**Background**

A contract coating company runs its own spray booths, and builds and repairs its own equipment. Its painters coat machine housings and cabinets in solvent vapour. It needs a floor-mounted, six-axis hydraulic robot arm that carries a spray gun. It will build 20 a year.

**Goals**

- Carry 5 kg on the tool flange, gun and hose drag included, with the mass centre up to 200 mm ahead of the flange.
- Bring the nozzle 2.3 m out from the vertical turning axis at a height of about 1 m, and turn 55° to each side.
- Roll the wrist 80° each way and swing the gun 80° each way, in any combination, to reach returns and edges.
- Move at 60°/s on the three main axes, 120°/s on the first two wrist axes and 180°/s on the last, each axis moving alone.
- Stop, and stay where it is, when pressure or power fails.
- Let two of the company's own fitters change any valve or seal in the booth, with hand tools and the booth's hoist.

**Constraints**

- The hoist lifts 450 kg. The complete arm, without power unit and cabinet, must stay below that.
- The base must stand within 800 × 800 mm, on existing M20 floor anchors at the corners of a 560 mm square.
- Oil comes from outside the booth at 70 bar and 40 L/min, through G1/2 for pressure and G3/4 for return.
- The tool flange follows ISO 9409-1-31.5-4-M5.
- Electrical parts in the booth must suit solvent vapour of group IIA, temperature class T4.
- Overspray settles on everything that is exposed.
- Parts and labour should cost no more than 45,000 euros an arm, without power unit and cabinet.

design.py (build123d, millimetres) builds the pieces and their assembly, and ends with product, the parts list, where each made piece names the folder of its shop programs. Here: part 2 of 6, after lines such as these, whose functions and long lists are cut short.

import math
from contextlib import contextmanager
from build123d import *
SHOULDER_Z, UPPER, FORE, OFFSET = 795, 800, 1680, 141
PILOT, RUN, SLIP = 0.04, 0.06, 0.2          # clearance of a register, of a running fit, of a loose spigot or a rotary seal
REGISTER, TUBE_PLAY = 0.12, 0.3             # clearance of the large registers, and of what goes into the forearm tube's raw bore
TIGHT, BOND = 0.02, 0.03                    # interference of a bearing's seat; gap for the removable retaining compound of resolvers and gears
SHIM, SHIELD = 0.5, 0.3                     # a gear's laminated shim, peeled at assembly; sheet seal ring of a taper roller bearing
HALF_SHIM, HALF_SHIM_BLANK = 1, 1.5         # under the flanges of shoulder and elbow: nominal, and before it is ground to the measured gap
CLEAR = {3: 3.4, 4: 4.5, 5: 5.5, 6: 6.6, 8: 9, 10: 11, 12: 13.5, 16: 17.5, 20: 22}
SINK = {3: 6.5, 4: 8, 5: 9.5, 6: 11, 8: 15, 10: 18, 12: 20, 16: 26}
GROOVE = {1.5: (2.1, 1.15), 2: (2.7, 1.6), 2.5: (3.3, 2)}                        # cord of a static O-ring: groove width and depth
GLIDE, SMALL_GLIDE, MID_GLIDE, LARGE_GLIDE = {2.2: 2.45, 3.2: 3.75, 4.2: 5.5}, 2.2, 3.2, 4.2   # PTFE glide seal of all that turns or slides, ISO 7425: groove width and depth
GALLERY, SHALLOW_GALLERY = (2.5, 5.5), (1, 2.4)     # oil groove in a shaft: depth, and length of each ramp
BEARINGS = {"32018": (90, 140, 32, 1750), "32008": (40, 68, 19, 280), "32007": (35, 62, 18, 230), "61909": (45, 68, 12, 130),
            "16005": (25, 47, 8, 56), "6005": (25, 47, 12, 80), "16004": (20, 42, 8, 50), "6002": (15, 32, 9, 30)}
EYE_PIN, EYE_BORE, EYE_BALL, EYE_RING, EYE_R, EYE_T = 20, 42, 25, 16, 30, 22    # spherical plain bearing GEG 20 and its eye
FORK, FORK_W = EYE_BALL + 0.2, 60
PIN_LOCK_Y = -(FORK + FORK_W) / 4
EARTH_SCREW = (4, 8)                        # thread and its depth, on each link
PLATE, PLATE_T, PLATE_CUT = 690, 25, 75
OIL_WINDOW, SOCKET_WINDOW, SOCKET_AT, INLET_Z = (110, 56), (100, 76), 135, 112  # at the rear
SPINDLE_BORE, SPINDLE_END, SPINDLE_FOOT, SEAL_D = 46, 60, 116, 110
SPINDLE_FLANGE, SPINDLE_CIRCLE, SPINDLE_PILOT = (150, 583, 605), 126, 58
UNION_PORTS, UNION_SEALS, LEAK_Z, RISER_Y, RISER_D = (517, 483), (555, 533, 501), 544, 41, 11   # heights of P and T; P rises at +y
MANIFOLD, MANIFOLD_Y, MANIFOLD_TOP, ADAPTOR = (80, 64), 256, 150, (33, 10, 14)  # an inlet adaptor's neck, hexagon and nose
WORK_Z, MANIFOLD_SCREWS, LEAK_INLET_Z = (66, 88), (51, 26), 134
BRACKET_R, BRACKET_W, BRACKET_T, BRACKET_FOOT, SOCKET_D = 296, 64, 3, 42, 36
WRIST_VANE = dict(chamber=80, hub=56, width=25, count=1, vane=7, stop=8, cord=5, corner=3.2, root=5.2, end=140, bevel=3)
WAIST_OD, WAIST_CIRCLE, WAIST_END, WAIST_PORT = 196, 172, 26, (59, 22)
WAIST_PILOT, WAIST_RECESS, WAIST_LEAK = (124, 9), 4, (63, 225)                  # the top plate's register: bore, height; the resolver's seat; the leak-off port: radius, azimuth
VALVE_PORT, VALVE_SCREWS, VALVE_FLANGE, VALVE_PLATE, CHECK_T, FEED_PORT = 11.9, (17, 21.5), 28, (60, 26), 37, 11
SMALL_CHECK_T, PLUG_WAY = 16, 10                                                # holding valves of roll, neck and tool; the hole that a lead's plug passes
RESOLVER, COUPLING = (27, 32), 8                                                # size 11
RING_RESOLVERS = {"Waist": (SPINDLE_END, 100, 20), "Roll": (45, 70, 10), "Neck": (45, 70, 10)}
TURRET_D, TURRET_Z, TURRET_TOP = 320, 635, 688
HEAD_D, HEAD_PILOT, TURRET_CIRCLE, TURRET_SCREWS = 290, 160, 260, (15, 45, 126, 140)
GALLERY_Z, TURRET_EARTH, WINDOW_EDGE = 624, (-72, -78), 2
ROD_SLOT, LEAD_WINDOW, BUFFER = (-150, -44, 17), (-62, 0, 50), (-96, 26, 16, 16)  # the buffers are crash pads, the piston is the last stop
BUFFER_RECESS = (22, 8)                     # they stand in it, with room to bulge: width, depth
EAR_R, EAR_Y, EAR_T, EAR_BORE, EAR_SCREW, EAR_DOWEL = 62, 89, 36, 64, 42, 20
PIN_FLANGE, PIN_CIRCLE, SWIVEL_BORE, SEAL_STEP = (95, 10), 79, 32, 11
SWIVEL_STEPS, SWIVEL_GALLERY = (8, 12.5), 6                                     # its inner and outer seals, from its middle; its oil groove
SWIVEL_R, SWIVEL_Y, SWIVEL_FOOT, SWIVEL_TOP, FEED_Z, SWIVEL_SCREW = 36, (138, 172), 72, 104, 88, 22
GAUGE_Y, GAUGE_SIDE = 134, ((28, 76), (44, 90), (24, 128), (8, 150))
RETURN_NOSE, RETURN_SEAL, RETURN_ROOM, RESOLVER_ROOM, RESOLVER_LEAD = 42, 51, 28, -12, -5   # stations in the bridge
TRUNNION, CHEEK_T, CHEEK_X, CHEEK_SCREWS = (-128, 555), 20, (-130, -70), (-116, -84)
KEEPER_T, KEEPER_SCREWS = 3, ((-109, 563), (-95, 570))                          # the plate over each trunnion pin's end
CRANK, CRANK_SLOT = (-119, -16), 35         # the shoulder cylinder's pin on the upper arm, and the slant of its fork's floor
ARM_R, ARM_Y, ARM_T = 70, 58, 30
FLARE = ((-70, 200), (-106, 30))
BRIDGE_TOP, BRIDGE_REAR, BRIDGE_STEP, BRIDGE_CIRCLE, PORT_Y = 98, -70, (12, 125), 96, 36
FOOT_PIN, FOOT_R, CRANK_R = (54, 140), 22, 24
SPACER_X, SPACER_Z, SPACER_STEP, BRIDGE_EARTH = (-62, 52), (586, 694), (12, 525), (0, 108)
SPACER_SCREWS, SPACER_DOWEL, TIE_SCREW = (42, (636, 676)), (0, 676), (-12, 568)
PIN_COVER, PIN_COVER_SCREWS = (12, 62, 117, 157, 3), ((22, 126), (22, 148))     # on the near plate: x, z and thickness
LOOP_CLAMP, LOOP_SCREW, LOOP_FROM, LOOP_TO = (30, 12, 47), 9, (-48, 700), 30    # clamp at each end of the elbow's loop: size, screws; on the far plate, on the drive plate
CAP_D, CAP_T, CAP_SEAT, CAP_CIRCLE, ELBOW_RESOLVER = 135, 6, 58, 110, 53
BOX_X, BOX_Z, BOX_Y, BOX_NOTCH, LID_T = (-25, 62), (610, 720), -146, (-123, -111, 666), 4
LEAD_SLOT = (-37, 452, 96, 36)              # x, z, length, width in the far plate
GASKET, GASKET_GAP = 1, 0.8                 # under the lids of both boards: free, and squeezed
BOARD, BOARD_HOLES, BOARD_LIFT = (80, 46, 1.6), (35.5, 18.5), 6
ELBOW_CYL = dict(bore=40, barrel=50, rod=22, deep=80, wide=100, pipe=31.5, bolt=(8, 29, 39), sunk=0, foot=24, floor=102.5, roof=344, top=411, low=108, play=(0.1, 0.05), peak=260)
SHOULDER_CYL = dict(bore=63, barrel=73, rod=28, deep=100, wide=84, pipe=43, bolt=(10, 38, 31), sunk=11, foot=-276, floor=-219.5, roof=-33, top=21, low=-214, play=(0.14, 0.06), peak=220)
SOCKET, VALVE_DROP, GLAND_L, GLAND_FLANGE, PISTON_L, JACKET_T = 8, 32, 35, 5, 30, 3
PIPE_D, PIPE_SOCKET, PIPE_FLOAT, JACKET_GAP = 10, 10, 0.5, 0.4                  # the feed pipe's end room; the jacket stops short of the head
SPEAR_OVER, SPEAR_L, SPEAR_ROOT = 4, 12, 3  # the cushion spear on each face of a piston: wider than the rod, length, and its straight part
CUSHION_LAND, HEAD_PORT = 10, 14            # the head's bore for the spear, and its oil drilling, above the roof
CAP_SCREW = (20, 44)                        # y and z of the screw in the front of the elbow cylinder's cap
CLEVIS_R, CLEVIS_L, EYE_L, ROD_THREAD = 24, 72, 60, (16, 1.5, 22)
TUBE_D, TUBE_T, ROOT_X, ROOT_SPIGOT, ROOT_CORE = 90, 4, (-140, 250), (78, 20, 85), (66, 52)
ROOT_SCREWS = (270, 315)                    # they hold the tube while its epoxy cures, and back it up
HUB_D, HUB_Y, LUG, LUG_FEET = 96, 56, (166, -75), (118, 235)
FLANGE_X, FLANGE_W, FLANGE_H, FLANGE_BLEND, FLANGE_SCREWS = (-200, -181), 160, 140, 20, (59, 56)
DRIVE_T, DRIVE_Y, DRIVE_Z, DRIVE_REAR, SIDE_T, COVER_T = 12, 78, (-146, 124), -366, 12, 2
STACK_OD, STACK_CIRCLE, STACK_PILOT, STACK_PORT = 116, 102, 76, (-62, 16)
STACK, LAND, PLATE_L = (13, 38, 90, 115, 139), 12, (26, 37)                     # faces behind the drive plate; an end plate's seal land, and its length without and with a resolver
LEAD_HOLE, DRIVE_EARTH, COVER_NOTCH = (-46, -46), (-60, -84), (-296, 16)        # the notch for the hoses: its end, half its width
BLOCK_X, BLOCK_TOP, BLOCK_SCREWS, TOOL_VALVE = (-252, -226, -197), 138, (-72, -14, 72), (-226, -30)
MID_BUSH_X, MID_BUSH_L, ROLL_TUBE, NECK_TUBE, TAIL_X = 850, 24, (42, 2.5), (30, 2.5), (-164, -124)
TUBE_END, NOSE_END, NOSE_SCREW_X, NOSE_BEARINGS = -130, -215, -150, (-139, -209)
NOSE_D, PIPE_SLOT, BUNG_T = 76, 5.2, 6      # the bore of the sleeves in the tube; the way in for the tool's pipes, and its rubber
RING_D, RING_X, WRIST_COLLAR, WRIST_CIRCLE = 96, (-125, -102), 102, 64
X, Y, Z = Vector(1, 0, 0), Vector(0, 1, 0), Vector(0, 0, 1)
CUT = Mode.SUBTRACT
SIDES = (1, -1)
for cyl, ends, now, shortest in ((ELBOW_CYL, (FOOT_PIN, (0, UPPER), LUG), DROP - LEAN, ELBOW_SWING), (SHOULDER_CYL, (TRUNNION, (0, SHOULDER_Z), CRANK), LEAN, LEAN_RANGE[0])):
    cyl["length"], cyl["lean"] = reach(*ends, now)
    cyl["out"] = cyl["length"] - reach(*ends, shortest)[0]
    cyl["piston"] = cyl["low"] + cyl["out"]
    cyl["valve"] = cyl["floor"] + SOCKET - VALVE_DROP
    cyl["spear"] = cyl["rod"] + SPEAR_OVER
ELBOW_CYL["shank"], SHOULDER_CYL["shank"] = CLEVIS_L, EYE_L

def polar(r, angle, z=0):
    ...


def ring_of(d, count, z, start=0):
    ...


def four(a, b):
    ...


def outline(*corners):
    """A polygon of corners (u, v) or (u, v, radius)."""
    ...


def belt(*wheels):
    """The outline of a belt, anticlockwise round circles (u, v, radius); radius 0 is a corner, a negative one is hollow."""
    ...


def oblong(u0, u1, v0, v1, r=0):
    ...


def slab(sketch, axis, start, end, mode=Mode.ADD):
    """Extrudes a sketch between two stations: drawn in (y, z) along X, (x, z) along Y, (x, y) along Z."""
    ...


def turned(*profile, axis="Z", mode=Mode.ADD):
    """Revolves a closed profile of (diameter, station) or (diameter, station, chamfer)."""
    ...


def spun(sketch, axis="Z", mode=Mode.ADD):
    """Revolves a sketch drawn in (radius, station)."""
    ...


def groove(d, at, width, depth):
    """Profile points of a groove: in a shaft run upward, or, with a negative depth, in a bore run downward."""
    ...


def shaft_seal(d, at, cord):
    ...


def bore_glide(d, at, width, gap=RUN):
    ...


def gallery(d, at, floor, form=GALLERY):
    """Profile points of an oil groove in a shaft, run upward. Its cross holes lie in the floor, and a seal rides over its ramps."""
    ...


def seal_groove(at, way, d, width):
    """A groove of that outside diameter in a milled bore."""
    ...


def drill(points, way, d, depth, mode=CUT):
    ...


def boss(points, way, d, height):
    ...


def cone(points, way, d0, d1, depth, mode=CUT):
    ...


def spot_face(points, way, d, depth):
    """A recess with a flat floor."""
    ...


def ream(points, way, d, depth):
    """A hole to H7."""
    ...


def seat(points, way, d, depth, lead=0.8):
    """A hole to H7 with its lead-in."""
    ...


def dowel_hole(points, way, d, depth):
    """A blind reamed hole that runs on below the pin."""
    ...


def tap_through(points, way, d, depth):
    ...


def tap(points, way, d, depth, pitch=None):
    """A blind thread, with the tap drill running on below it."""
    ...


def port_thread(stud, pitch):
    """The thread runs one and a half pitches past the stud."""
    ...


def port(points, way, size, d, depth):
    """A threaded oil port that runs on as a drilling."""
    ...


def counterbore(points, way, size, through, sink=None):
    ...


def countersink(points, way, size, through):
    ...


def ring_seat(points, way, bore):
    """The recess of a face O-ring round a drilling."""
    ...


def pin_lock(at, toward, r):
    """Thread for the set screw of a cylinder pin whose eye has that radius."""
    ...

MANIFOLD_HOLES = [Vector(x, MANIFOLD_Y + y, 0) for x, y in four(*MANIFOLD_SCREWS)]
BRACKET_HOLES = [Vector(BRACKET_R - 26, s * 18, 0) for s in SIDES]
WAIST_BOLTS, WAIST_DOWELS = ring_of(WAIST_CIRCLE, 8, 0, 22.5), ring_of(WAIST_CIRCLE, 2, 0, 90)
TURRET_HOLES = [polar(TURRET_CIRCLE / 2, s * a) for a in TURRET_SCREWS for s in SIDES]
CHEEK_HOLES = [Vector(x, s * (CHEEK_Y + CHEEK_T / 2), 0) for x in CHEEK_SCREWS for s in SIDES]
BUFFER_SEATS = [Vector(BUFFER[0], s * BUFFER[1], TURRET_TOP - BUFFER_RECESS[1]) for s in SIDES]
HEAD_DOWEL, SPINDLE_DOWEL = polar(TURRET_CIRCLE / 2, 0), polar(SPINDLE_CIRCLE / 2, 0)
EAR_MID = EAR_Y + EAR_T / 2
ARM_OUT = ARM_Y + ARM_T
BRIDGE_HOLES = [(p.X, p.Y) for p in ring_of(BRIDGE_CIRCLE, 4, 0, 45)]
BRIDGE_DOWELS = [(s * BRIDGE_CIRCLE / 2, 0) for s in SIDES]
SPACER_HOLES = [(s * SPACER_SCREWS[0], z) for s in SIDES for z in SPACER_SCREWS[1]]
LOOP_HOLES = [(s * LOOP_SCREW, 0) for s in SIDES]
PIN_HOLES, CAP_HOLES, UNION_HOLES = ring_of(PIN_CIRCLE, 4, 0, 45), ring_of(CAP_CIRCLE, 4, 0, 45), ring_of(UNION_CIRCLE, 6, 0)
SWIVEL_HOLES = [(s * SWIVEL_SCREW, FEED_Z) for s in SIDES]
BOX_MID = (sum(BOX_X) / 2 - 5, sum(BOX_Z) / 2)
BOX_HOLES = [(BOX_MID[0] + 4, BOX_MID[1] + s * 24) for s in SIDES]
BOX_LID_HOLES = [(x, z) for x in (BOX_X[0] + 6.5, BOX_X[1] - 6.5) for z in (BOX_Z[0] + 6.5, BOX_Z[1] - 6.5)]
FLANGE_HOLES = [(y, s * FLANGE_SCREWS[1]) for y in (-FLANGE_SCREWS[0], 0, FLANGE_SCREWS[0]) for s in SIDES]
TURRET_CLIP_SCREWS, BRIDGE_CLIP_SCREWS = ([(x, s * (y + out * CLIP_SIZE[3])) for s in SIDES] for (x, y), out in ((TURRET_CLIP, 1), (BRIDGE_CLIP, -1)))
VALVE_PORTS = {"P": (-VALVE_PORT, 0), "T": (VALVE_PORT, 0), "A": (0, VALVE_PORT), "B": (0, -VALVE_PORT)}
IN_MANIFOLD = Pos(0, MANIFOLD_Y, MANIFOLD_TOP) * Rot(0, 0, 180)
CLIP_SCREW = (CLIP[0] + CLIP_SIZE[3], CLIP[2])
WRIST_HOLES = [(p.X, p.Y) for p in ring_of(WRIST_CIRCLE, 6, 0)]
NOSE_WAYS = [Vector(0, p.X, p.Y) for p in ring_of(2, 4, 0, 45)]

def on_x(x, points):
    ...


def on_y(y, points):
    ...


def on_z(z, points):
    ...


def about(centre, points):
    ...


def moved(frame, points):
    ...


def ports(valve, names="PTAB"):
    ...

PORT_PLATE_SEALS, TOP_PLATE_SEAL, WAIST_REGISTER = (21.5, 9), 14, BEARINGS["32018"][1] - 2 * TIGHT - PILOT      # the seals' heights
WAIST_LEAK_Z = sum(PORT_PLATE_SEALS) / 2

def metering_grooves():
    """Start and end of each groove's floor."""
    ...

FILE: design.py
def make_waist_port_plate():
    """A port each side of both abutments, two shaft seals with a leak-off between them, and the resolver's seat.
    At the range's end a vane has covered its port, and the oil leaves by a groove that narrows as the vane goes on. Driven in at the rated speed,
    the arm slows from 60 to 9 degrees a second at 155 bar before the vane lands."""
    bore, recess, (r, azimuth) = SPINDLE_END + SLIP, RING_RESOLVERS["Waist"][1], WAIST_LEAK
    with BuildPart() as plate:
        turned((recess, 0, 0.5), (WAIST_OD, 0, 1), (WAIST_OD, WAIST_END, 1), (bore, WAIST_END, 0.5), *[p for z in PORT_PLATE_SEALS for p in bore_glide(SPINDLE_END, z, LARGE_GLIDE, SLIP)],
               (bore, WAIST_RECESS + 1), (recess - 12, WAIST_RECESS + 1), (recess - 12, WAIST_RECESS), (recess, WAIST_RECESS))
        for start, end in metering_grooves():
            across = Z.cross(end - start).normalized()
            add(Solid.make_loft([Wire.make_polygon([p, p + (Z + across) * 2, p + (Z - across) * 2]) for p in (start, end)], ruled=True), mode=CUT)
        drill(WAIST_BOLTS, Z, CLEAR[12], WAIST_END)
        ream(WAIST_DOWELS, Z, 10, WAIST_END)
        port(on_z(0, four(*WAIST_PORT)), Z, 12, 5, WAIST_END)
        port([polar(r, azimuth)], Z, 8, 4, WAIST_LEAK_Z)
        port([polar(WAIST_OD / 2, azimuth, WAIST_LEAK_Z)], -polar(1, azimuth), 8, 5, (WAIST_OD - bore) / 2 + 0.5)
    return plate.part


SUPPLY, G_PITCH = ((17, 22, 20.955, 14, 27), (-17, -20, 26.441, 16, 32)), 1.814     # inlet G1/2, return G3/4, ISO 1179: x of gallery and thread, thread, stud, hexagon


WORK_PORTS = moved(IN_MANIFOLD, ports(VALVE_PORTS, "AB"))


def make_base_manifold():
    """Takes the supply, carries the waist's valves and feeds the arm."""
    w, d = MANIFOLD
    with BuildPart() as block:
        slab(oblong(-w / 2, w / 2, MANIFOLD_Y - d / 2, MANIFOLD_Y + d / 2), "Z", PLATE_T, MANIFOLD_TOP)
        slab(oblong(-MANIFOLD_SCREWS[0] - 9, MANIFOLD_SCREWS[0] + 9, MANIFOLD_Y - d / 2, MANIFOLD_Y + d / 2), "Z", PLATE_T, PLATE_T + 14)
        for x, mouth, thread, stud, _ in SUPPLY:
            port([(x, MANIFOLD_Y - d / 2, INLET_Z)], Y, 18, 12, d - 12)
            tap([(mouth, MANIFOLD_Y + d / 2, INLET_Z)], -Y, thread, port_thread(stud, G_PITCH), G_PITCH)
        drill(moved(IN_MANIFOLD, ports(VALVE_PORTS, "PT")), -Z, 7, MANIFOLD_TOP - INLET_Z + 8)
        port([(-w / 2, MANIFOLD_Y, LEAK_INLET_Z)], X, 8, 4, w / 2 - VALVE_PORT)
        for at, z in zip(WORK_PORTS, WORK_Z):
            drill([at], -Z, 7, MANIFOLD_TOP - z)
            for s in SIDES:
                port([(s * w / 2, at.Y, z)], -X * s, 12, 8, w / 2 + 2)
        tap(moved(IN_MANIFOLD, four(*VALVE_SCREWS[::-1])), -Z, 5, 17)
        drill(on_z(PLATE_T, MANIFOLD_HOLES), Z, CLEAR[6], 14)
    return block.part


def make_socket_bracket():
    r, t, top = BRACKET_R, BRACKET_T, INLET_Z + BRACKET_W / 2
    with BuildPart() as bracket:
        slab(outline((r - BRACKET_FOOT, PLATE_T), (r, PLATE_T, 2 * t), (r, top), (r - t, top), (r - t, PLATE_T + t, t), (r - BRACKET_FOOT, PLATE_T + t)), "Y", -BRACKET_W / 2, BRACKET_W / 2)
        drill([(r, 0, INLET_Z)], -X, SOCKET_D + 0.5, t)
        drill(on_z(PLATE_T, BRACKET_HOLES), Z, CLEAR[6], t)
    return bracket.part


# ================================================================ turret
def make_head_plate():
    """Joins spindle and turret, and carries the shoulder cylinder. Pressure crosses it toward +y and return toward -y,
    each from its riser to a drilling that leads up to an ear and down to a hose of the shoulder."""
    low = SPINDLE_FLANGE[2]
    with BuildPart() as plate:
        turned((SPINDLE_PILOT, low, 1), (HEAD_D, low, 1), (HEAD_D, TURRET_Z, 1), (HEAD_PILOT - REGISTER, TURRET_Z), (HEAD_PILOT - REGISTER, TURRET_Z + 3.5, 1),
               (SPINDLE_BORE, TURRET_Z + 3.5, 1), (SPINDLE_BORE, low + 8), (SPINDLE_PILOT, low + 8))
        slab(oblong(-HEAD_D, -HEAD_PILOT / 2 - 4, -ROD_SLOT[2], ROD_SLOT[2], 12), "Z", low, TURRET_Z, CUT)
        counterbore(ring_of(SPINDLE_CIRCLE, 8, TURRET_Z + 3.5, 22.5), -Z, 12, TURRET_Z + 3.5 - low, 13.5)
        counterbore(on_z(TURRET_Z, CHEEK_HOLES), -Z, 12, TURRET_Z - low)
        tap_through(on_z(low, TURRET_HOLES), Z, 12, TURRET_Z - low)
        for s in SIDES:
            drill([(0, s * RISER_Y, low)], Z, RISER_D, GALLERY_Z - low)
            ring_seat([(0, s * RISER_Y, low)], Z, 12)
            port([(0, s * HEAD_D / 2, GALLERY_Z)], -Y * s, 16, RISER_D, HEAD_D / 2 - RISER_Y + 6)
            port([(0, s * EAR_MID, low)], Z, 12, 9, TURRET_Z - low)
            ring_seat([(0, s * EAR_MID, TURRET_Z)], -Z, 12)
        dowel_hole(on_z(low, [SPINDLE_DOWEL]), Z, 10, 17)
        dowel_hole(on_z(TURRET_Z, [HEAD_DOWEL]), -Z, 10, 15)
    return plate.part


def make_cheek():
    """Hangs under the head plate and holds one trunnion pin."""
    top = SPINDLE_FLANGE[2]
    with BuildPart() as cheek:
        slab(belt((CHEEK_X[1], top, 0), (CHEEK_X[0], top, 0), (CHEEK_X[0] - 12, top - 12, -12), (*TRUNNION, 24), (CHEEK_X[1] - 8, top - 28, 8)), "Y", 0, CHEEK_T)
        seat(on_y(CHEEK_T, [TRUNNION]), -Y, EYE_PIN, CHEEK_T, 0.5)
        tap([(x, CHEEK_T / 2, top) for x in CHEEK_SCREWS], -Z, 12, 22)
        pin_lock(*on_y(CHEEK_T / 2, [TRUNNION]), -Z, CRANK_R)
        tap_through(on_y(CHEEK_T, KEEPER_SCREWS), -Y, 5, CHEEK_T)
    return cheek.part


def make_pin_keeper():
    """Shuts a trunnion pin in its cheek."""
    with BuildPart() as keeper:
        slab(belt((*TRUNNION, EYE_PIN / 2 + 3), (*KEEPER_SCREWS[1], 7)), "Y", 0, KEEPER_T)
        drill(on_y(0, KEEPER_SCREWS), Y, CLEAR[5], KEEPER_T)
    return keeper.part


def turret_openings():
    """The shoulder rod's slot and the leads' window."""
    return [oblong(x0, x1, -y, y, 12) for x0, x1, y in (ROD_SLOT, LEAD_WINDOW)]


def make_turret_plate():
    """Pressure rises through it to the near ear and return comes down from the far one"""
    t, (x, y, _, _), half = TURRET_TOP - TURRET_Z, BUFFER, BUFFER_RECESS[0] / 2
    with BuildPart() as plate:
        boss([(0, 0, TURRET_Z)], Z, TURRET_D, t)
        chamfer(plate.edges().filter_by(GeomType.CIRCLE), 1.5)
        seat([(0, 0, TURRET_Z)], Z, HEAD_PILOT, 4)
        for opening in turret_openings():
            slab(opening, "Z", TURRET_Z, TURRET_TOP, CUT)
            extrude(Pos(0, 0, TURRET_TOP - WINDOW_EDGE) * opening, WINDOW_EDGE, dir=Z, taper=-45, mode=CUT)
        counterbore(on_z(TURRET_TOP, TURRET_HOLES), -Z, 12, t)
        counterbore(on_z(TURRET_Z, four(EAR_SCREW, EAR_MID)), Z, 16, t, 18)
        dowel_hole(on_z(TURRET_TOP, four(EAR_DOWEL, EAR_MID)), -Z, 10, 15)
        dowel_hole(on_z(TURRET_Z, [HEAD_DOWEL]), Z, 10, 17)
        drill([(0, s * EAR_MID, TURRET_TOP) for s in SIDES], -Z, 9, t)
        slab(oblong(x - half, x + half, -y - half, y + half, half), "Z", TURRET_TOP - BUFFER_RECESS[1], TURRET_TOP, CUT)
        tap(BUFFER_SEATS, -Z, 6, 10)
        tap(on_z(TURRET_TOP, [TURRET_EARTH]), -Z, *EARTH_SCREW)
        tap(on_z(TURRET_TOP, TURRET_CLIP_SCREWS), -Z, 5, 10)
    return plate.part


EAR_SEALS, SWIVEL_MID = [EAR_MID + s * SEAL_STEP for s in SIDES], sum(SWIVEL_Y) / 2
SWIVEL_SEALS = {width: [SWIVEL_MID + s * step for s in SIDES] for width, step in zip((MID_GLIDE, SMALL_GLIDE), SWIVEL_STEPS)}
SWIVEL_TRACK, RETURN_TRACK = SWIVEL_BORE - SLIP, RESOLVER[0] - SLIP


def make_ear():
    """Its bore holds an O-ring each side of the oil hole"""
    foot = TURRET_TOP - SHOULDER_Z
    with BuildPart() as ear:
        slab(belt((-EAR_R, foot, 0), (EAR_R, foot, 0), (0, 0, EAR_R)), "Y", EAR_Y, EAR_Y + EAR_T)
        seat([(0, EAR_Y + EAR_T, 0)], -Y, EAR_BORE, EAR_T, 1.2)
        for y in EAR_SEALS:
            seal_groove((0, y, 0), Y, EAR_BORE - PILOT + 2 * GROOVE[2.5][1], GROOVE[2.5][0])
        tap(on_y(EAR_Y + EAR_T, [(p.X, p.Y) for p in PIN_HOLES]), -Y, 6, 14)
        tap([(s * EAR_SCREW, EAR_MID, foot) for s in SIDES], Z, 16, 28)
        dowel_hole([(s * EAR_DOWEL, EAR_MID, foot) for s in SIDES], Z, 10, 17)
        drill([(0, EAR_MID, foot)], Z, 9, -foot - EAR_BORE / 2 + 3)
        ring_seat([(0, EAR_MID, foot)], Z, 12)
    return ear.part


PIN_END, PIN_FACE = ARM_OUT - BEARINGS["32008"][2], EAR_Y + EAR_T + PIN_FLANGE[1]
PIN_JOURNAL, CAP_JOURNAL = (BEARINGS[name][0] - TIGHT for name in ("32008", "32007"))        # ground to g6


def pin_profile():
    """Journal, on which the standing cone slides, seat in the ear with its oil groove, and flange. Its z is the arm's y."""
    journal, fit, face, shoulder = PIN_JOURNAL, EAR_BORE - PILOT, EAR_Y + EAR_T + HALF_SHIM, ARM_OUT + SHIELD
    return [(journal, PIN_END, 1), (journal, shoulder), (journal + 8, shoulder), (journal + 8, EAR_Y), (fit - 3, EAR_Y), (fit, EAR_Y + 4), *gallery(fit, EAR_MID, 7),
            (fit, face), (PIN_FLANGE[0], face), (PIN_FLANGE[0], PIN_FACE, 1)]


def pin_holes():
    """Screw holes, and two jacking threads between the shim's halves"""
    counterbore(on_z(PIN_FACE, PIN_HOLES), -Z, 6, PIN_FLANGE[1], 6)
    tap_through(ring_of(PIN_CIRCLE, 2, PIN_FACE), -Z, 6, PIN_FLANGE[1])


def half_shim(bore, d, holes, size):
    """Slides in under a flange that is eased off. Each pair is ground together to the gap that is measured there, less 0.02 for the bearings' preload;
    the blank takes bearings and seats that come out up to 0.45 wide on each side."""
    with BuildPart() as shim:
        turned((bore + 1, 0), (d - 1, 0), (d - 1, HALF_SHIM), (bore + 1, HALF_SHIM))
        slab(oblong(-d, d, -d, 4), "Z", 0, HALF_SHIM, CUT)
        drill(holes[:2], Z, CLEAR[size], HALF_SHIM)
    return shim.part


def make_pin_shim(): return half_shim(EAR_BORE, PIN_FLANGE[0], PIN_HOLES, 6)
def make_cap_shim(): return half_shim(CAP_SEAT, CAP_D, CAP_HOLES, 5)


def make_pressure_pin():
    """Stands fast in the near ear and leads the oil out to the swivel, whose seals run on its ground nose."""
    nose, end = SWIVEL_TRACK, SWIVEL_Y[1] - 1
    with BuildPart() as pin:
        turned((0, PIN_END), *pin_profile(), (nose, PIN_FACE), *gallery(nose, SWIVEL_MID, 7, SHALLOW_GALLERY), (nose, end - 2), (nose - 2, end), (0, end))
        port([(0, 0, end)], -Z, 12, 9, end - EAR_MID + 5)
        drill([(-EAR_BORE, 0, z) for z in (EAR_MID, SWIVEL_MID)], X, 7, 2 * EAR_BORE)
        seat([(0, 0, PIN_END)], Z, COUPLING, 12, 0.5)
        pin_holes()
    return pin.part


def make_return_pin():
    """Stands fast in the far ear and takes the oil back from the bridge, whose seal runs on its ground nose."""
    nose = RETURN_TRACK
    with BuildPart() as pin:
        turned((0, RETURN_NOSE), (nose - 3, RETURN_NOSE), (nose, RETURN_NOSE + 4), (nose, PIN_END), *pin_profile(), (0, PIN_FACE))
        drill([(0, 0, RETURN_NOSE)], Z, 11, EAR_MID + 5 - RETURN_NOSE)
        drill([(-EAR_BORE, 0, EAR_MID)], X, 7, 2 * EAR_BORE)
        pin_holes()
    return pin.part


# ================================================================ cylinders
def bolt_holes(c):
    return four(*c["bolt"][1:])


def cylinder_cap(c, eye):
    top = c["floor"] + SOCKET
    foot, rear, valve = c["foot"], -c["deep"] / 2, (0, c["valve"])
    with BuildPart() as cap:
        slab(oblong(rear, -rear, -c["wide"] / 2, c["wide"] / 2, 2 * JACKET_T), "Z", foot, top)
        if eye:
            slab(belt((-rear, foot, 0), (rear, foot, 0), (0, 0, EYE_R)), "Y", -EYE_T / 2, EYE_T / 2)
            seat([(0, EYE_T / 2, 0)], -Y, EYE_BORE - TIGHT, EYE_T, 0.5)
            tap(on_x(-rear, [CAP_SCREW]), -X, 10, 18)
        seat([(0, 0, top)], -Z, c["barrel"], SOCKET)
        seat([(0, 0, c["floor"])], -Z, c["spear"], SPEAR_L + 1.5, 0.5)
        seat([(-c["pipe"], 0, top)], -Z, PIPE_D, PIPE_SOCKET, 0.6)
        drill([(0, 0, top)], -Z, 8, VALVE_DROP + VALVE_PORT + 3)
        drill([(-c["pipe"], 0, top)], -Z, 5.5, VALVE_DROP - VALVE_PORT)
        drill([(rear, 0, c["valve"] - VALVE_PORT)], X, 6, -rear)
        drill([(rear, 0, c["valve"] + VALVE_PORT)], X, 6, -rear - c["pipe"] + 4)
        tap(on_x(rear, about(valve, four(*VALVE_SCREWS[::-1]))), X, 5, 12)
        tap(on_z(top, bolt_holes(c)), -Z, c["bolt"][0], 2.8 * c["bolt"][0])
    return cap.part


def gland_sizes(c):
    """Body, flange and screw circle."""
    return c["rod"] + 14, c["rod"] + 34, c["rod"] + 24


def cylinder_head(c, trunnions):
    foot, front = c["roof"] - SOCKET, c["deep"] / 2
    body, flange, circle = gland_sizes(c)
    with BuildPart() as head:
        slab(oblong(-front, front, -c["wide"] / 2, c["wide"] / 2, 2 * JACKET_T), "Z", foot, c["top"])
        seat([(0, 0, foot)], Z, c["barrel"], SOCKET)
        seat([(0, 0, c["roof"])], Z, c["spear"], CUSHION_LAND + 1, 0.5)
        ream([(0, 0, c["top"])], -Z, body, c["top"] - c["roof"] - CUSHION_LAND)
        drill([(0, 0, c["top"])], -Z, flange + 0.4, GLAND_FLANGE)
        cone([(0, 0, c["top"] - GLAND_FLANGE)], -Z, body + 1.6, body, 0.8)
        tap(ring_of(circle, 4, c["top"] - GLAND_FLANGE, 45), -Z, 4, 9)
        seat([(-c["pipe"], 0, foot)], Z, PIPE_D, PIPE_SOCKET, 0.6)
        drill([(-c["pipe"], 0, foot)], Z, 5, SOCKET + HEAD_PORT)
        port([(front, 0, c["roof"] + HEAD_PORT)], -X, 8, 6.8, front)
        spot_face([(0, 0, c["roof"] + HEAD_PORT)], -X, 6.8, c["pipe"] + 3)
        drill(on_z(c["top"], bolt_holes(c)), -Z, CLEAR[c["bolt"][0]], c["top"] - foot)
        if trunnions:
            spot_face(on_z(c["top"], bolt_holes(c)), -Z, SINK[c["bolt"][0]], c["sunk"])
            for s in SIDES:
                seat([(s * front, 0, 0)], -X * s, EYE_PIN + 3, 21, 0.5)
    return head.part


def cylinder_barrel(c):
    od, end, low, high = c["barrel"] + 1, c["barrel"] - RUN, c["floor"], c["roof"]
    with BuildPart() as barrel:
        turned((c["bore"], low, 1), (end, low, 0.5), *shaft_seal(end, low + 4, 2), (end, low + SOCKET + 1), (od, low + SOCKET + 2), (od, high - SOCKET - 2), (end, high - SOCKET - 1),
               *shaft_seal(end, high - 4, 2), (end, high, 0.5), (c["bore"], high, 1))
    return barrel.part


def pipe_ends(c):
    """Stations of the feed pipe's ends and of its O-rings."""
    low, high = c["floor"] + SOCKET - PIPE_SOCKET + PIPE_FLOAT, c["roof"] - SOCKET + PIPE_SOCKET - PIPE_FLOAT
    return (low, high), (low + 3.5, high - 3.5)


def feed_pipe(c):
    """It floats endwise, and seals in the walls of its sockets."""
    (low, high), rings, end = *pipe_ends(c), PIPE_D - RUN
    with BuildPart() as pipe:
        turned((5, low), (end, low, 0.5), *shaft_seal(end, rings[0], 1.5), (end, low + PIPE_SOCKET), (PIPE_D, low + PIPE_SOCKET + 0.5), (PIPE_D, high - PIPE_SOCKET - 0.5), (end, high - PIPE_SOCKET),
               *shaft_seal(end, rings[1], 1.5), (end, high, 0.5), (5, high))
    return pipe.part


GLAND_SEALS, WIPER = (-29, -20), (8, 5.5, 5)      # two rod seals below the head's top; the wiper's groove, ISO 6195 A: floor and lip wider than the rod, width


def cylinder_gland(c):
    body, flange, circle = gland_sizes(c)
    bore, floor, lip = (c["rod"] + more for more in (RUN, *WIPER[:2]))
    with BuildPart() as gland:
        turned((bore, -GLAND_L, 1), (body - PILOT, -GLAND_L, 1), *shaft_seal(body - PILOT, -13, 2), (body - PILOT, -GLAND_FLANGE), (flange, -GLAND_FLANGE), (flange, 0, 0.5),
               (lip, 0), (lip, -1), (floor, -1), (floor, -1 - WIPER[2]), (bore, -1 - WIPER[2]), *[p for z in GLAND_SEALS[::-1] for p in bore_glide(c["rod"], z, MID_GLIDE)])
        countersink(ring_of(circle, 4, 0, 45), -Z, 4, GLAND_FLANGE)
    return gland.part


PISTON_TOP = PISTON_L + SPEAR_L


def cylinder_piston(c):
    """Grey iron, which is its own guide. Three degrees before the range ends, a tapered spear enters the port's bore and throttles the oil round it:
    coasting or driven, the arm lands at a tenth of its rated speed or less."""
    od, (tip, root) = c["bore"] - 0.1, (c["spear"] - play for play in c["play"])
    with BuildPart() as piston:
        turned((SINK[10], -SPEAR_L), (tip, -SPEAR_L, 0.5), (root, -SPEAR_ROOT), (root, 0), (od, 0, 1), *groove(od, PISTON_L / 2, LARGE_GLIDE, GLIDE[LARGE_GLIDE] - 0.05), (od, PISTON_L, 1),
               (root, PISTON_L), (root, PISTON_L + SPEAR_ROOT), (tip, PISTON_TOP, 0.5), (18, PISTON_TOP, 0.5), (18, PISTON_TOP - 9), (CLEAR[10], PISTON_TOP - 9), (CLEAR[10], PISTON_TOP - 25),
               (SINK[10], PISTON_TOP - 25))
    return piston.part


def rod_length(c):
    """From the end of the piston's upper spear to the shoulder under the clevis or eye."""
    return c["length"] - c["shank"] - c["piston"] - PISTON_TOP


def cylinder_rod(c):
    (thread, pitch, length), top = ROD_THREAD, rod_length(c)
    with BuildPart() as rod:
        turned((0, -8.5), (18 - PILOT, -8.5, 0.5), *shaft_seal(18 - PILOT, -4, 2), (18 - PILOT, 0), (c["rod"], 0), (c["rod"], top, 1), (thread - 2.4, top), (thread - 2.4, top + 3), (thread, top + 3),
               (thread, top + length, 1), (0, top + length))
        tap([(0, 0, -8.5)], Z, 10, 22)
    return rod.part


def make_elbow_cap(): return cylinder_cap(ELBOW_CYL, eye=True)
def make_elbow_head(): return cylinder_head(ELBOW_CYL, trunnions=False)
def make_elbow_barrel(): return cylinder_barrel(ELBOW_CYL)
def make_elbow_feed_pipe(): return feed_pipe(ELBOW_CYL)
def make_elbow_gland(): return cylinder_gland(ELBOW_CYL)
def make_elbow_piston(): return cylinder_piston(ELBOW_CYL)
def make_elbow_rod(): return cylinder_rod(ELBOW_CYL)
def make_shoulder_cap(): return cylinder_cap(SHOULDER_CYL, eye=False)
def make_shoulder_head(): return cylinder_head(SHOULDER_CYL, trunnions=True)
def make_shoulder_barrel(): return cylinder_barrel(SHOULDER_CYL)
def make_shoulder_feed_pipe(): return feed_pipe(SHOULDER_CYL)
def make_shoulder_gland(): return cylinder_gland(SHOULDER_CYL)
def make_shoulder_piston(): return cylinder_piston(SHOULDER_CYL)
def make_shoulder_rod(): return cylinder_rod(SHOULDER_CYL)


def make_jacket():
    """Rectangular tube that hides barrel, feed pipe and tie bolts. It is glued to the cap, and the bolts clamp the barrel alone."""
    c = ELBOW_CYL
    x, y, low, high = c["deep"] / 2, c["wide"] / 2, c["floor"] + SOCKET, c["roof"] - SOCKET - JACKET_GAP
    with BuildPart() as jacket:
        slab(oblong(-x, x, -y, y, 2 * JACKET_T), "Z", low, high)
        slab(oblong(JACKET_T - x, x - JACKET_T, JACKET_T - y, y - JACKET_T, JACKET_T), "Z", low, high, CUT)
    return jacket.part


def make_clevis():
    with BuildPart() as clevis:
        slab(belt((-15, -CLEVIS_L, 0), (15, -CLEVIS_L, 0), (CLEVIS_R - 10, -50, 10), (0, 0, CLEVIS_R), (10 - CLEVIS_R, -50, 10)), "Y", -FORK_W / 2, FORK_W / 2)
        slab(oblong(-FORK / 2, FORK / 2, -EYE_R - 8, 2 * EYE_R, 6.5), "X", -EYE_R, EYE_R, CUT)
        seat([(0, FORK_W / 2, 0)], -Y, EYE_PIN, FORK_W, 0.5)
        pin_lock((0, PIN_LOCK_Y, 0), X, CLEVIS_R)
        tap([(0, 0, -CLEVIS_L)], Z, ROD_THREAD[0], ROD_THREAD[2] + 2, ROD_THREAD[1])
    return clevis.part


def make_rod_eye():
    with BuildPart() as eye:
        slab(belt((-15, -EYE_L, 0), (15, -EYE_L, 0), (0, 0, EYE_R)), "Y", -EYE_T / 2, EYE_T / 2)
        seat([(0, EYE_T / 2, 0)], -Y, EYE_BORE - TIGHT, EYE_T, 0.5)
        tap([(0, 0, -EYE_L)], Z, ROD_THREAD[0], ROD_THREAD[2] + 2, ROD_THREAD[1])
    return eye.part


def valve_ports(valve, bore, d, depth):
    drill(on_z(0, ports(valve)), Z, d, depth)
    ring_seat(on_z(0, ports(valve)), Z, bore)


def make_valve_plate():
    """Brings two hoses to a servo valve, and passes all four ports through to the holding valve."""
    w, t = VALVE_PLATE
    with BuildPart() as plate:
        slab(oblong(-w / 2, w / 2, -w / 2, w / 2, 3), "Z", 0, t)
        valve_ports(VALVE_PORTS, 8, 6, t)
        port([(s * FEED_PORT, w / 2, t / 2) for s in SIDES], -Y, 12, 7, w / 2 + 4)
        drill(on_z(0, four(*VALVE_SCREWS[::-1])), Z, CLEAR[5], t)
    return plate.part

# ================================================================ upper arm
def arm_plate(s):
    """s: 1 for the near plate, -1 for the far one. Both seats are bored, and the dowel holes reamed, in one set-up."""
    _, cup, width, _ = BEARINGS["32008"]
    inner, outer, inward = s * ARM_Y, s * ARM_OUT, -Y * s
    with BuildPart() as plate:
        slab(belt((0, 0, ARM_R), (0, UPPER, ARM_R), (-ARM_R - 500, FLARE[0][1] + 55, -500), (FLARE[1][0] + 45, FLARE[1][1], 45)), "Y", inner, outer)
        seat([(0, outer, 0)], inward, cup - TIGHT, width)
        drill([(0, outer, 0)], inward, cup - 9, ARM_T)
        seat([(0, outer, UPPER)], inward, CAP_SEAT, ARM_T)
        tap(on_y(outer, about((0, UPPER), [(p.X, p.Y) for p in CAP_HOLES])), inward, 5, 12)
        counterbore(on_y(outer, BRIDGE_HOLES + SPACER_HOLES), inward, 10, ARM_T)
        ream(on_y(outer, [*BRIDGE_DOWELS, SPACER_DOWEL]), inward, 8, ARM_T)    # the pins end flush and are painted over
        tap(on_y(inner, [CLIP_SCREW]), -inward, 5, 10)
        drill(on_y(outer, SWIVEL_HOLES + [(0, FEED_Z)]), inward, CLEAR[8], ARM_T)
        if s > 0:
            drill(on_y(outer, [TIE_SCREW]), inward, CLEAR[20], ARM_T)
            drill(on_y(outer, [FOOT_PIN]), inward, 12, ARM_T)                 # for a drift on the cylinder's pin
            tap(on_y(outer, PIN_COVER_SCREWS), inward, 4, 11)
        else:
            x, z, length, wide = LEAD_SLOT
            slab(oblong(x - wide / 2, x + wide / 2, z - length / 2, z + length / 2, wide / 2), "Y", inner, outer, CUT)
            tap(on_y(outer, BOX_HOLES), inward, 6, 14)
            tap(on_y(outer, about(LOOP_FROM, LOOP_HOLES)), inward, 5, 15)
            drill(on_y(outer, [FOOT_PIN]), inward, EYE_PIN + 2, ARM_T)        # the cylinder's pin is pulled through it
    return plate.part


def make_near_plate(): return arm_plate(1)
def make_far_plate(): return arm_plate(-1)


def make_pin_cover():
    """Closes the way to the elbow cylinder's foot pin."""
    *edges, t = PIN_COVER
    with BuildPart() as cover:
        slab(oblong(*edges, 4), "Y", ARM_OUT, ARM_OUT + t)
        countersink(on_y(ARM_OUT + t, PIN_COVER_SCREWS), -Y, 4, t)
    return cover.part


def make_bridge():
    """Joins the plates' feet."""
    step, high = BRIDGE_STEP
    with BuildPart() as bridge:
        slab(belt((0, 0, ARM_R), (ARM_R - 3, BRIDGE_TOP - 3, 3), (step + 11, BRIDGE_TOP + 11, -11), (step - 3, high - 3, 3), (BRIDGE_REAR + 3, high - 3, 3)), "Y", -ARM_Y, ARM_Y)
        slab(belt((step, BRIDGE_TOP, 0), (ARM_R, BRIDGE_TOP - 10, 0), (*FOOT_PIN, FOOT_R), (step + 11, BRIDGE_TOP + 11, -11)), "Y", -FORK_W / 2, FORK_W / 2)
        slab(belt((0, 0, ARM_R), (BRIDGE_REAR, 80, 0), (BRIDGE_REAR - 30, 60, -30), (*CRANK, CRANK_R)), "Y", -FORK_W / 2, FORK_W / 2)
        slab(oblong(step + 11, 2 * ARM_R, BRIDGE_TOP + 8, 3 * ARM_R), "Y", -FORK / 2, FORK / 2, CUT)
        slab(Rot(0, 0, CRANK_SLOT) * oblong(-3 * ARM_R, -ARM_R - 0.5, -ARM_R, 1.5 * ARM_R), "Y", -FORK / 2, FORK / 2, CUT)
        seat(on_y(FORK_W / 2, [FOOT_PIN, CRANK]), -Y, EYE_PIN, FORK_W, 0.5)
        pin_lock(*on_y(PIN_LOCK_Y, [FOOT_PIN]), X, FOOT_R)
        pin_lock(*on_y(PIN_LOCK_Y, [CRANK]), -X, CRANK_R)
        seat([(0, ARM_Y, 0)], -Y, RESOLVER[0], ARM_Y - RESOLVER_ROOM, 0.5)
        seat([(0, -ARM_Y, 0)], Y, RESOLVER[0], ARM_Y - RETURN_ROOM, 1.2)
        seal_groove((0, -RETURN_SEAL, 0), Y, RETURN_TRACK + 2 * GLIDE[MID_GLIDE], MID_GLIDE)
        tap(on_x(BRIDGE_REAR, [BRIDGE_EARTH]), X, *EARTH_SCREW)
        tap(on_z(high, BRIDGE_CLIP_SCREWS), -Z, 5, 10)
        drill([(0, -PORT_Y, high)], -Z, 10, high - 10)
        drill([(RESOLVER_LEAD, 0, high)], -Z, 12, high - 4)
        for s in SIDES:
            face, inward = s * ARM_Y, -Y * s
            tap(on_y(face, BRIDGE_HOLES), inward, 10, 24)
            tap(on_y(face, SWIVEL_HOLES), inward, 8, 18)
            dowel_hole(on_y(face, BRIDGE_DOWELS), inward, 8, 11)
            drill([(0, face, FEED_Z)], inward, 9, ARM_Y - PORT_Y + 6)
            ring_seat([(0, face, FEED_Z)], inward, 12)
            port([(0, s * PORT_Y, high)], -Z, 12, 7, high - FEED_Z)
            port([(BRIDGE_REAR, s * PORT_Y, FEED_Z + 14)], X, 12, 8, -BRIDGE_REAR)
    return bridge.part


def make_swivel():
    """Reaches from the plate over the ear to the pin's end, and takes the oil across the shoulder. Two seals stand on each side of its oil groove"""
    inner, outer = SWIVEL_Y
    with BuildPart() as block:
        slab(belt((0, 0, SWIVEL_R), (SWIVEL_R - 2, SWIVEL_TOP - 2, 2), (2 - SWIVEL_R, SWIVEL_TOP - 2, 2)), "Y", ARM_OUT, outer)
        slab(oblong(-2 * SWIVEL_R, 2 * SWIVEL_R, -2 * SWIVEL_R, SWIVEL_FOOT), "Y", ARM_OUT, inner, CUT)
        seat([(0, inner, 0)], Y, SWIVEL_BORE, outer - inner, 1.2)
        seal_groove((0, SWIVEL_MID, 0), Y, SWIVEL_BORE + 6, SWIVEL_GALLERY)
        for width, stations in SWIVEL_SEALS.items():
            for y in stations:
                seal_groove((0, y, 0), Y, SWIVEL_TRACK + 2 * GLIDE[width], width)
        counterbore(on_y(outer, SWIVEL_HOLES), -Y, 8, outer - ARM_OUT, 20)
        port([(0, SWIVEL_MID, SWIVEL_TOP)], -Z, 12, 9, SWIVEL_TOP - SWIVEL_BORE / 2 + 3)
        drill([(0, ARM_OUT, FEED_Z - 1)], Y, 8, SWIVEL_MID - ARM_OUT)
        ring_seat([(0, ARM_OUT, FEED_Z)], Y, 12)
    return block.part


def make_gauge_block():
    """On the far plate; it closes the bridge's return drilling with a plugged port for a gauge."""
    with BuildPart() as block:
        slab(outline(*[(x, z, 3) for x, z in GAUGE_SIDE], *[(-x, z, 3) for x, z in GAUGE_SIDE[::-1]]), "Y", ARM_OUT, GAUGE_Y)
        counterbore(on_y(GAUGE_Y, SWIVEL_HOLES), -Y, 8, GAUGE_Y - ARM_OUT, 12)
        port([(0, GAUGE_Y, FEED_Z)], -Y, 12, 8, GAUGE_Y - ARM_OUT)
        ring_seat([(0, ARM_OUT, FEED_Z)], Y, 12)
    return block.part


def make_spacer():
    """Joins the plates under the elbow."""
    (rear, front), (low, top), (step, foot) = SPACER_X, SPACER_Z, SPACER_STEP
    with BuildPart() as spacer:
        slab(outline((rear, foot, 4), (step, foot, 4), (step, low, 11), (front, low, 4), (front, top, 10), (rear, top, 10)), "Y", -ARM_Y, ARM_Y)
        for s in SIDES:
            tap(on_y(s * ARM_Y, SPACER_HOLES), -Y * s, 10, 24)
            dowel_hole(on_y(s * ARM_Y, [SPACER_DOWEL]), -Y * s, 8, 11)
        tap(on_y(ARM_Y, [TIE_SCREW]), -Y, 20, 34)
    return spacer.part


def make_pivot_cap():
    """Cap and stub axle of the elbow in one; the standing cone slides on it, and its bore takes the resolver. Its z is the arm's y."""
    journal, width, face = CAP_JOURNAL, BEARINGS["32007"][2], ARM_OUT + HALF_SHIM
    with BuildPart() as cap:
        turned((RESOLVER[0], HUB_Y - width, 0.5), (journal, HUB_Y - width, 1), (journal, HUB_Y + SHIELD), (journal + 8, HUB_Y + SHIELD), (journal + 8, ARM_Y), (CAP_SEAT - PILOT, ARM_Y, 1),
               (CAP_SEAT - PILOT, face), (CAP_D, face), (CAP_D, ARM_OUT + CAP_T, 1.5), (RESOLVER[0], ARM_OUT + CAP_T, 0.8))
        countersink(on_z(ARM_OUT + CAP_T, CAP_HOLES), -Z, 5, CAP_T)
    return cap.part


BOX_FLOOR = -ARM_OUT - 12
BOX_ENTRIES = ((BOX_MID[0] - 4, BOX_FLOOR - 22, BOX_Z[0], 20), (BOX_MID[0], BOX_FLOOR - 22, BOX_Z[1], 14))      # lead holes: x, y, z, d


BOX_RIM = (oblong(*BOX_X, *BOX_Z, 3), oblong(BOX_X[0] + 5, BOX_X[1] - 15, BOX_Z[0] + 5, BOX_Z[1] - 5, 18))       # outside and inside


def make_junction_box():
    """On the far plate; it holds the terminal board of axes 2 and 3"""
    with BuildPart() as box:
        slab(BOX_RIM[0], "Y", BOX_Y + GASKET_GAP, -ARM_OUT)
        slab(BOX_RIM[1], "Y", BOX_Y, BOX_FLOOR, CUT)
        slab(oblong(*BOX_NOTCH[:2], BOX_Z[0] - 20, BOX_NOTCH[2], 5.5), "X", BOX_X[1] - 12, BOX_X[1], CUT)
        counterbore(on_y(BOX_FLOOR, BOX_HOLES), Y, 6, 12)
        tap(on_y(BOX_FLOOR, about(BOX_MID, four(*BOARD_HOLES[::-1]))), Y, 3, 8)
        tap(on_y(BOX_Y + GASKET_GAP, BOX_LID_HOLES), Y, 4, 10)
        for (x, y, z, d), way in zip(BOX_ENTRIES, (Z, -Z)):
            drill([(x, y, z)], way, d, 12)
    return box.part


def make_junction_gasket():
    foot = BOX_Y - (GASKET - GASKET_GAP) / 2
    with BuildPart() as gasket:
        slab(BOX_RIM[0], "Y", foot, foot + GASKET)
        slab(BOX_RIM[1], "Y", foot, foot + GASKET, CUT)
        drill(on_y(foot, BOX_LID_HOLES), Y, CLEAR[4], GASKET)
    return gasket.part


def make_junction_lid():
    with BuildPart() as lid:
        slab(BOX_RIM[0], "Y", BOX_Y - LID_T, BOX_Y)
        drill(on_y(BOX_Y, BOX_LID_HOLES), -Y, CLEAR[4], LID_T)
    return lid.part


def make_terminal_board():
    """Spreads one trunk to three valves and three resolvers."""
    w, h, t = BOARD
    with BuildPart() as board:
        slab(oblong(-w / 2, w / 2, -h / 2, h / 2), "Z", 0, t)
        drill(on_z(0, four(*BOARD_HOLES)), Z, 3.2, t)
    return board.part


# ================================================================ forearm
TUBE_BORE, TUBE_HOLES = TUBE_D - 2 * TUBE_T, [Vector(x, -TUBE_D / 2, 0) for x in ROOT_SCREWS]


def root_skin(stock=0):
    """Neck, hub and lug as cast, parted on the arm's middle plane."""
    rear, front = ROOT_X[0] - ROOT_SPIGOT[1] - stock, ROOT_X[1] + ROOT_SPIGOT[2] + stock
    with BuildPart() as skin:
        turned((0, rear - stock), (TUBE_D, rear - stock), (TUBE_D, front + stock), (0, front + stock), axis="X")
        if stock:
            slab(outline((rear - stock / 2, 0), (rear + stock / 2, -TUBE_D), (front - stock / 2, -TUBE_D), (front + stock / 2, 0), (front - stock / 2, TUBE_D), (rear + stock / 2, TUBE_D)), "Z", -TUBE_D, TUBE_D, Mode.INTERSECT)
        for s in SIDES:
            cone([(0, 0, 0)], Y * s, HUB_D + 3, HUB_D - stock / 20, HUB_Y + stock, Mode.ADD)
        extrude(Plane.XZ * belt((LUG_FEET[1], -36, 0), (LUG_FEET[0], -36, 0), (*LUG, EYE_R + 1)), EYE_T / 2, both=True, taper=2)
        on_tube = lambda edge: all(abs(math.hypot((edge @ t).Y, (edge @ t).Z) - TUBE_D / 2) < 0.01 for t in (0, 0.5, 1))
        fillet([edge for edge in skin.edges() if on_tube(edge) and ROOT_X[0] < edge.center().X < ROOT_X[1] and (edge.geom_type != GeomType.LINE or edge.center().Z < -40)], 3)
    return skin.part


def root_room(past):
    wide, narrow = ROOT_CORE
    rear, front = ROOT_X[0] - ROOT_SPIGOT[1] - past, ROOT_X[1] + ROOT_SPIGOT[2] + past
    return outline((0, rear), (wide / 2, rear), (wide / 2, -75, 20), (narrow / 2, -45, 20), (narrow / 2, 45, 20), (wide / 2, 75, 20), (wide / 2, front), (0, front))


def make_root():
    """The forearm's root, with the elbow bearings in its hub and the cylinder's lug below. The tube is bonded on its long spigot"""
    _, cup, width, _ = BEARINGS["32007"]
    (rear, front), (spigot, short, long) = ROOT_X, ROOT_SPIGOT
    with BuildPart() as root:
        add(root_skin())
        spun(root_room(1), "X", CUT)
        turned((spigot - PILOT, rear), (TUBE_D + 2, rear), (TUBE_D + 2, rear - short), (spigot - PILOT - 2, rear - short), (spigot - PILOT, rear - short + 1), axis="X", mode=CUT)
        turned((TUBE_BORE - TUBE_PLAY, front), (TUBE_D + 2, front), (TUBE_D + 2, front + long), (TUBE_BORE - TUBE_PLAY - 2, front + long), (TUBE_BORE - TUBE_PLAY, front + long - 1), axis="X", mode=CUT)
        for s in SIDES:
            seat([(0, s * HUB_Y, 0)], -Y * s, cup - TIGHT, width)
            drill([(0, s * HUB_Y, 0)], -Y * s, cup - 8, width + 2)
        ream([(0, -HUB_Y, 0)], Y, COUPLING, HUB_Y)
        seat(on_y(EYE_T / 2, [LUG]), -Y, EYE_BORE - TIGHT, EYE_T, 0.5)
        tap_through(TUBE_HOLES, Y, 5, TUBE_T + 10)
    return root.part


def make_root_flange():
    rear, front = FLANGE_X
    with BuildPart() as flange:
        slab(oblong(-FLANGE_W / 2, FLANGE_W / 2, -FLANGE_H / 2, FLANGE_H / 2, 4), "X", rear, front)
        spun(outline((0, front), (TUBE_D / 2 + FLANGE_BLEND, front), (TUBE_D / 2, front, FLANGE_BLEND), (TUBE_D / 2, ROOT_X[0]), (0, ROOT_X[0])), "X")
        socket, ring = ROOT_X[0] - ROOT_SPIGOT[1] - 1, rear + 16
        turned((0, rear), (STACK_PILOT + 1.6, rear), (STACK_PILOT, rear + 0.8), (STACK_PILOT, ring), (ROOT_CORE[0], ring), (ROOT_CORE[0], socket), (ROOT_SPIGOT[0], socket),
               (ROOT_SPIGOT[0], ROOT_X[0]), (0, ROOT_X[0]), axis="X", mode=CUT)
        drill(on_x(rear, FLANGE_HOLES), X, CLEAR[8], front - rear)
        spot_face(on_x(front + FLANGE_BLEND, [h for h in FLANGE_HOLES if h[0] == 0]), -X, SINK[8], FLANGE_BLEND)
        tap([(BLOCK_X[2] + 7, y, FLANGE_H / 2) for y in BLOCK_SCREWS], -Z, 6, 14)
        slab(belt((0, 0, PLUG_WAY / 2 + 0.5), (*LEAD_HOLE, PLUG_WAY / 2 + 0.5)), "X", rear, rear + 14, CUT)
    return flange.part


def make_tube():
    with BuildPart() as tube:
        turned((TUBE_BORE, ROOT_X[1]), (TUBE_D, ROOT_X[1]), (TUBE_D, FORE + TUBE_END), (TUBE_BORE, FORE + TUBE_END), axis="X")
        for way in NOSE_WAYS:
            countersink([X * (FORE + NOSE_SCREW_X) + way * (TUBE_D / 2)], -way, 5, 2 * TUBE_T)
        countersink([(MID_BUSH_X + MID_BUSH_L / 2, -TUBE_D / 2, 0)], Y, 4, 2 * TUBE_T)
        countersink(TUBE_HOLES, Y, 5, 2 * TUBE_T)
    return tube.part


def tube_sleeve(start, end, screws, size):
    """Bonded in the tube's raw bore, it gives a true one to a piece that comes out again. screws: the ways that they come from, and their station."""
    ways, x = screws
    with BuildPart() as sleeve:
        turned((NOSE_D, start, 0.5), (TUBE_BORE - TUBE_PLAY, start, 1), (TUBE_BORE - TUBE_PLAY, end), (NOSE_D, end, 1.5), axis="X")
        for way in ways:
            drill([X * x + way * (TUBE_D / 2)], -way, CLEAR[size], 2 * TUBE_T + 2)
    return sleeve.part


def make_mid_sleeve(): return tube_sleeve(0, MID_BUSH_L, ([-Y], MID_BUSH_L / 2), 4)
def make_nose_sleeve(): return tube_sleeve(NOSE_END, TUBE_END, (NOSE_WAYS, NOSE_SCREW_X), 5)


def make_mid_bush():
    """Steadies the roll shaft half way along."""
    with BuildPart() as bush:
        turned((ROLL_TUBE[0] + 0.5, 0, 3), (NOSE_D - SLIP, 0, 2.5), (NOSE_D - SLIP, MID_BUSH_L, 2.5), (ROLL_TUBE[0] + 0.5, MID_BUSH_L, 3), axis="X")
        tap([(MID_BUSH_L / 2, (SLIP - NOSE_D) / 2, 0)], Y, 4, 11)
    return bush.part


def make_nose():
    """Cartridge for the wrist's two roll bearings. Four screws hold it in its sleeve, and it comes out with the roll shaft and its nut."""
    _, cup, width, _ = BEARINGS["61909"]
    fit, face, bore = NOSE_D - PILOT, RING_X[0] - 1, cup - 6
    with BuildPart() as nose:
        turned((cup - TIGHT, NOSE_END, 0.8), (fit, NOSE_END, 1.5), (fit, TUBE_END), (TUBE_D, TUBE_END), (TUBE_D, face, 0.5), (cup - TIGHT, face, 0.8),
               (cup - TIGHT, NOSE_BEARINGS[0]), (bore, NOSE_BEARINGS[0]), (bore, NOSE_BEARINGS[1] + width), (cup - TIGHT, NOSE_BEARINGS[1] + width), axis="X")
        for way in NOSE_WAYS:
            tap_through([X * NOSE_SCREW_X + way * (TUBE_D / 2)], -way, 5, 20)
    return nose.part


def drawn_tube(size, start, end):
    with BuildPart() as tube:
        turned((size[0] - 2 * size[1], start), (size[0], start), (size[0], end), (size[0] - 2 * size[1], end), axis="X")
    return tube.part


ROLL_JOINT, NECK_JOINT, SHAFT_BORES = NOSE_END - 12, -110, (32, 16)      # where the drive tubes meet their front ends
WELD_PREP = 2                               # chamfer that takes the bead; each shaft is welded between centres, dressed flush and straightened to 0.3
ROLL_TAIL_BORE = 28
ROLL_SPIGOT, NECK_SPIGOT = (d - 2 * wall - SLIP for d, wall in (ROLL_TUBE, NECK_TUBE))
STACK_X = FLANGE_X[0] - DRIVE_T
ROTOR_X, STACK_END = [STACK_X - (STACK[k] + STACK[k + 1]) / 2 for k in (0, 2)], STACK_X - STACK[3] - PLATE_L[1]
TAIL_TEETH = [(x - WRIST_VANE["width"] / 2, x + WRIST_VANE["width"] / 2) for x in ROTOR_X]


def make_roll_tube(): return drawn_tube(ROLL_TUBE, TAIL_X[0], FORE + ROLL_JOINT)
def make_neck_tube(): return drawn_tube(NECK_TUBE, TAIL_X[1], FORE + NECK_JOINT)


def make_roll_spindle():
    """Front end of the roll shaft; its flange is the ring behind the wrist collar. Thread M45 x 1.5."""
    d, _, width, _ = BEARINGS["61909"]
    (rear, front), nut, bore, d, pilot = RING_X, NOSE_BEARINGS[1], SHAFT_BORES[0], d + TIGHT / 2, BEARINGS["6005"][1] - TIGHT - PILOT
    with BuildPart() as spindle:
        turned((bore, ROLL_JOINT - 20, 0.5), (ROLL_SPIGOT, ROLL_JOINT - 20, 1), (ROLL_SPIGOT, ROLL_JOINT), (ROLL_TUBE[0], ROLL_JOINT, WELD_PREP), (ROLL_TUBE[0], nut - 12), (d, nut - 12, 1),
               *groove(d, nut + 1.5, 3, 1.1), (d, NOSE_BEARINGS[0] + width), (d + 6, NOSE_BEARINGS[0] + width), (d + 6, rear), (RING_D, rear, 2), (RING_D, front, 0.5),
               (pilot, front), (pilot, front + 4, 0.8), (bore, front + 4, 0.5), axis="X")
        tap(on_x(front, WRIST_HOLES), -X, 6, 14)
        dowel_hole([(front, 0, 40)], -X, 5, 8)
    return spindle.part


def tail_front(neck, tube, spigot, bore, joint):
    """Profile from a tail's neck to its spigot in the drive tube."""
    return [(neck, joint - 12), (tube, joint - 6), (tube, joint, WELD_PREP), (spigot, joint), (spigot, joint + 20, 1), (bore, joint + 20, 0.5)]
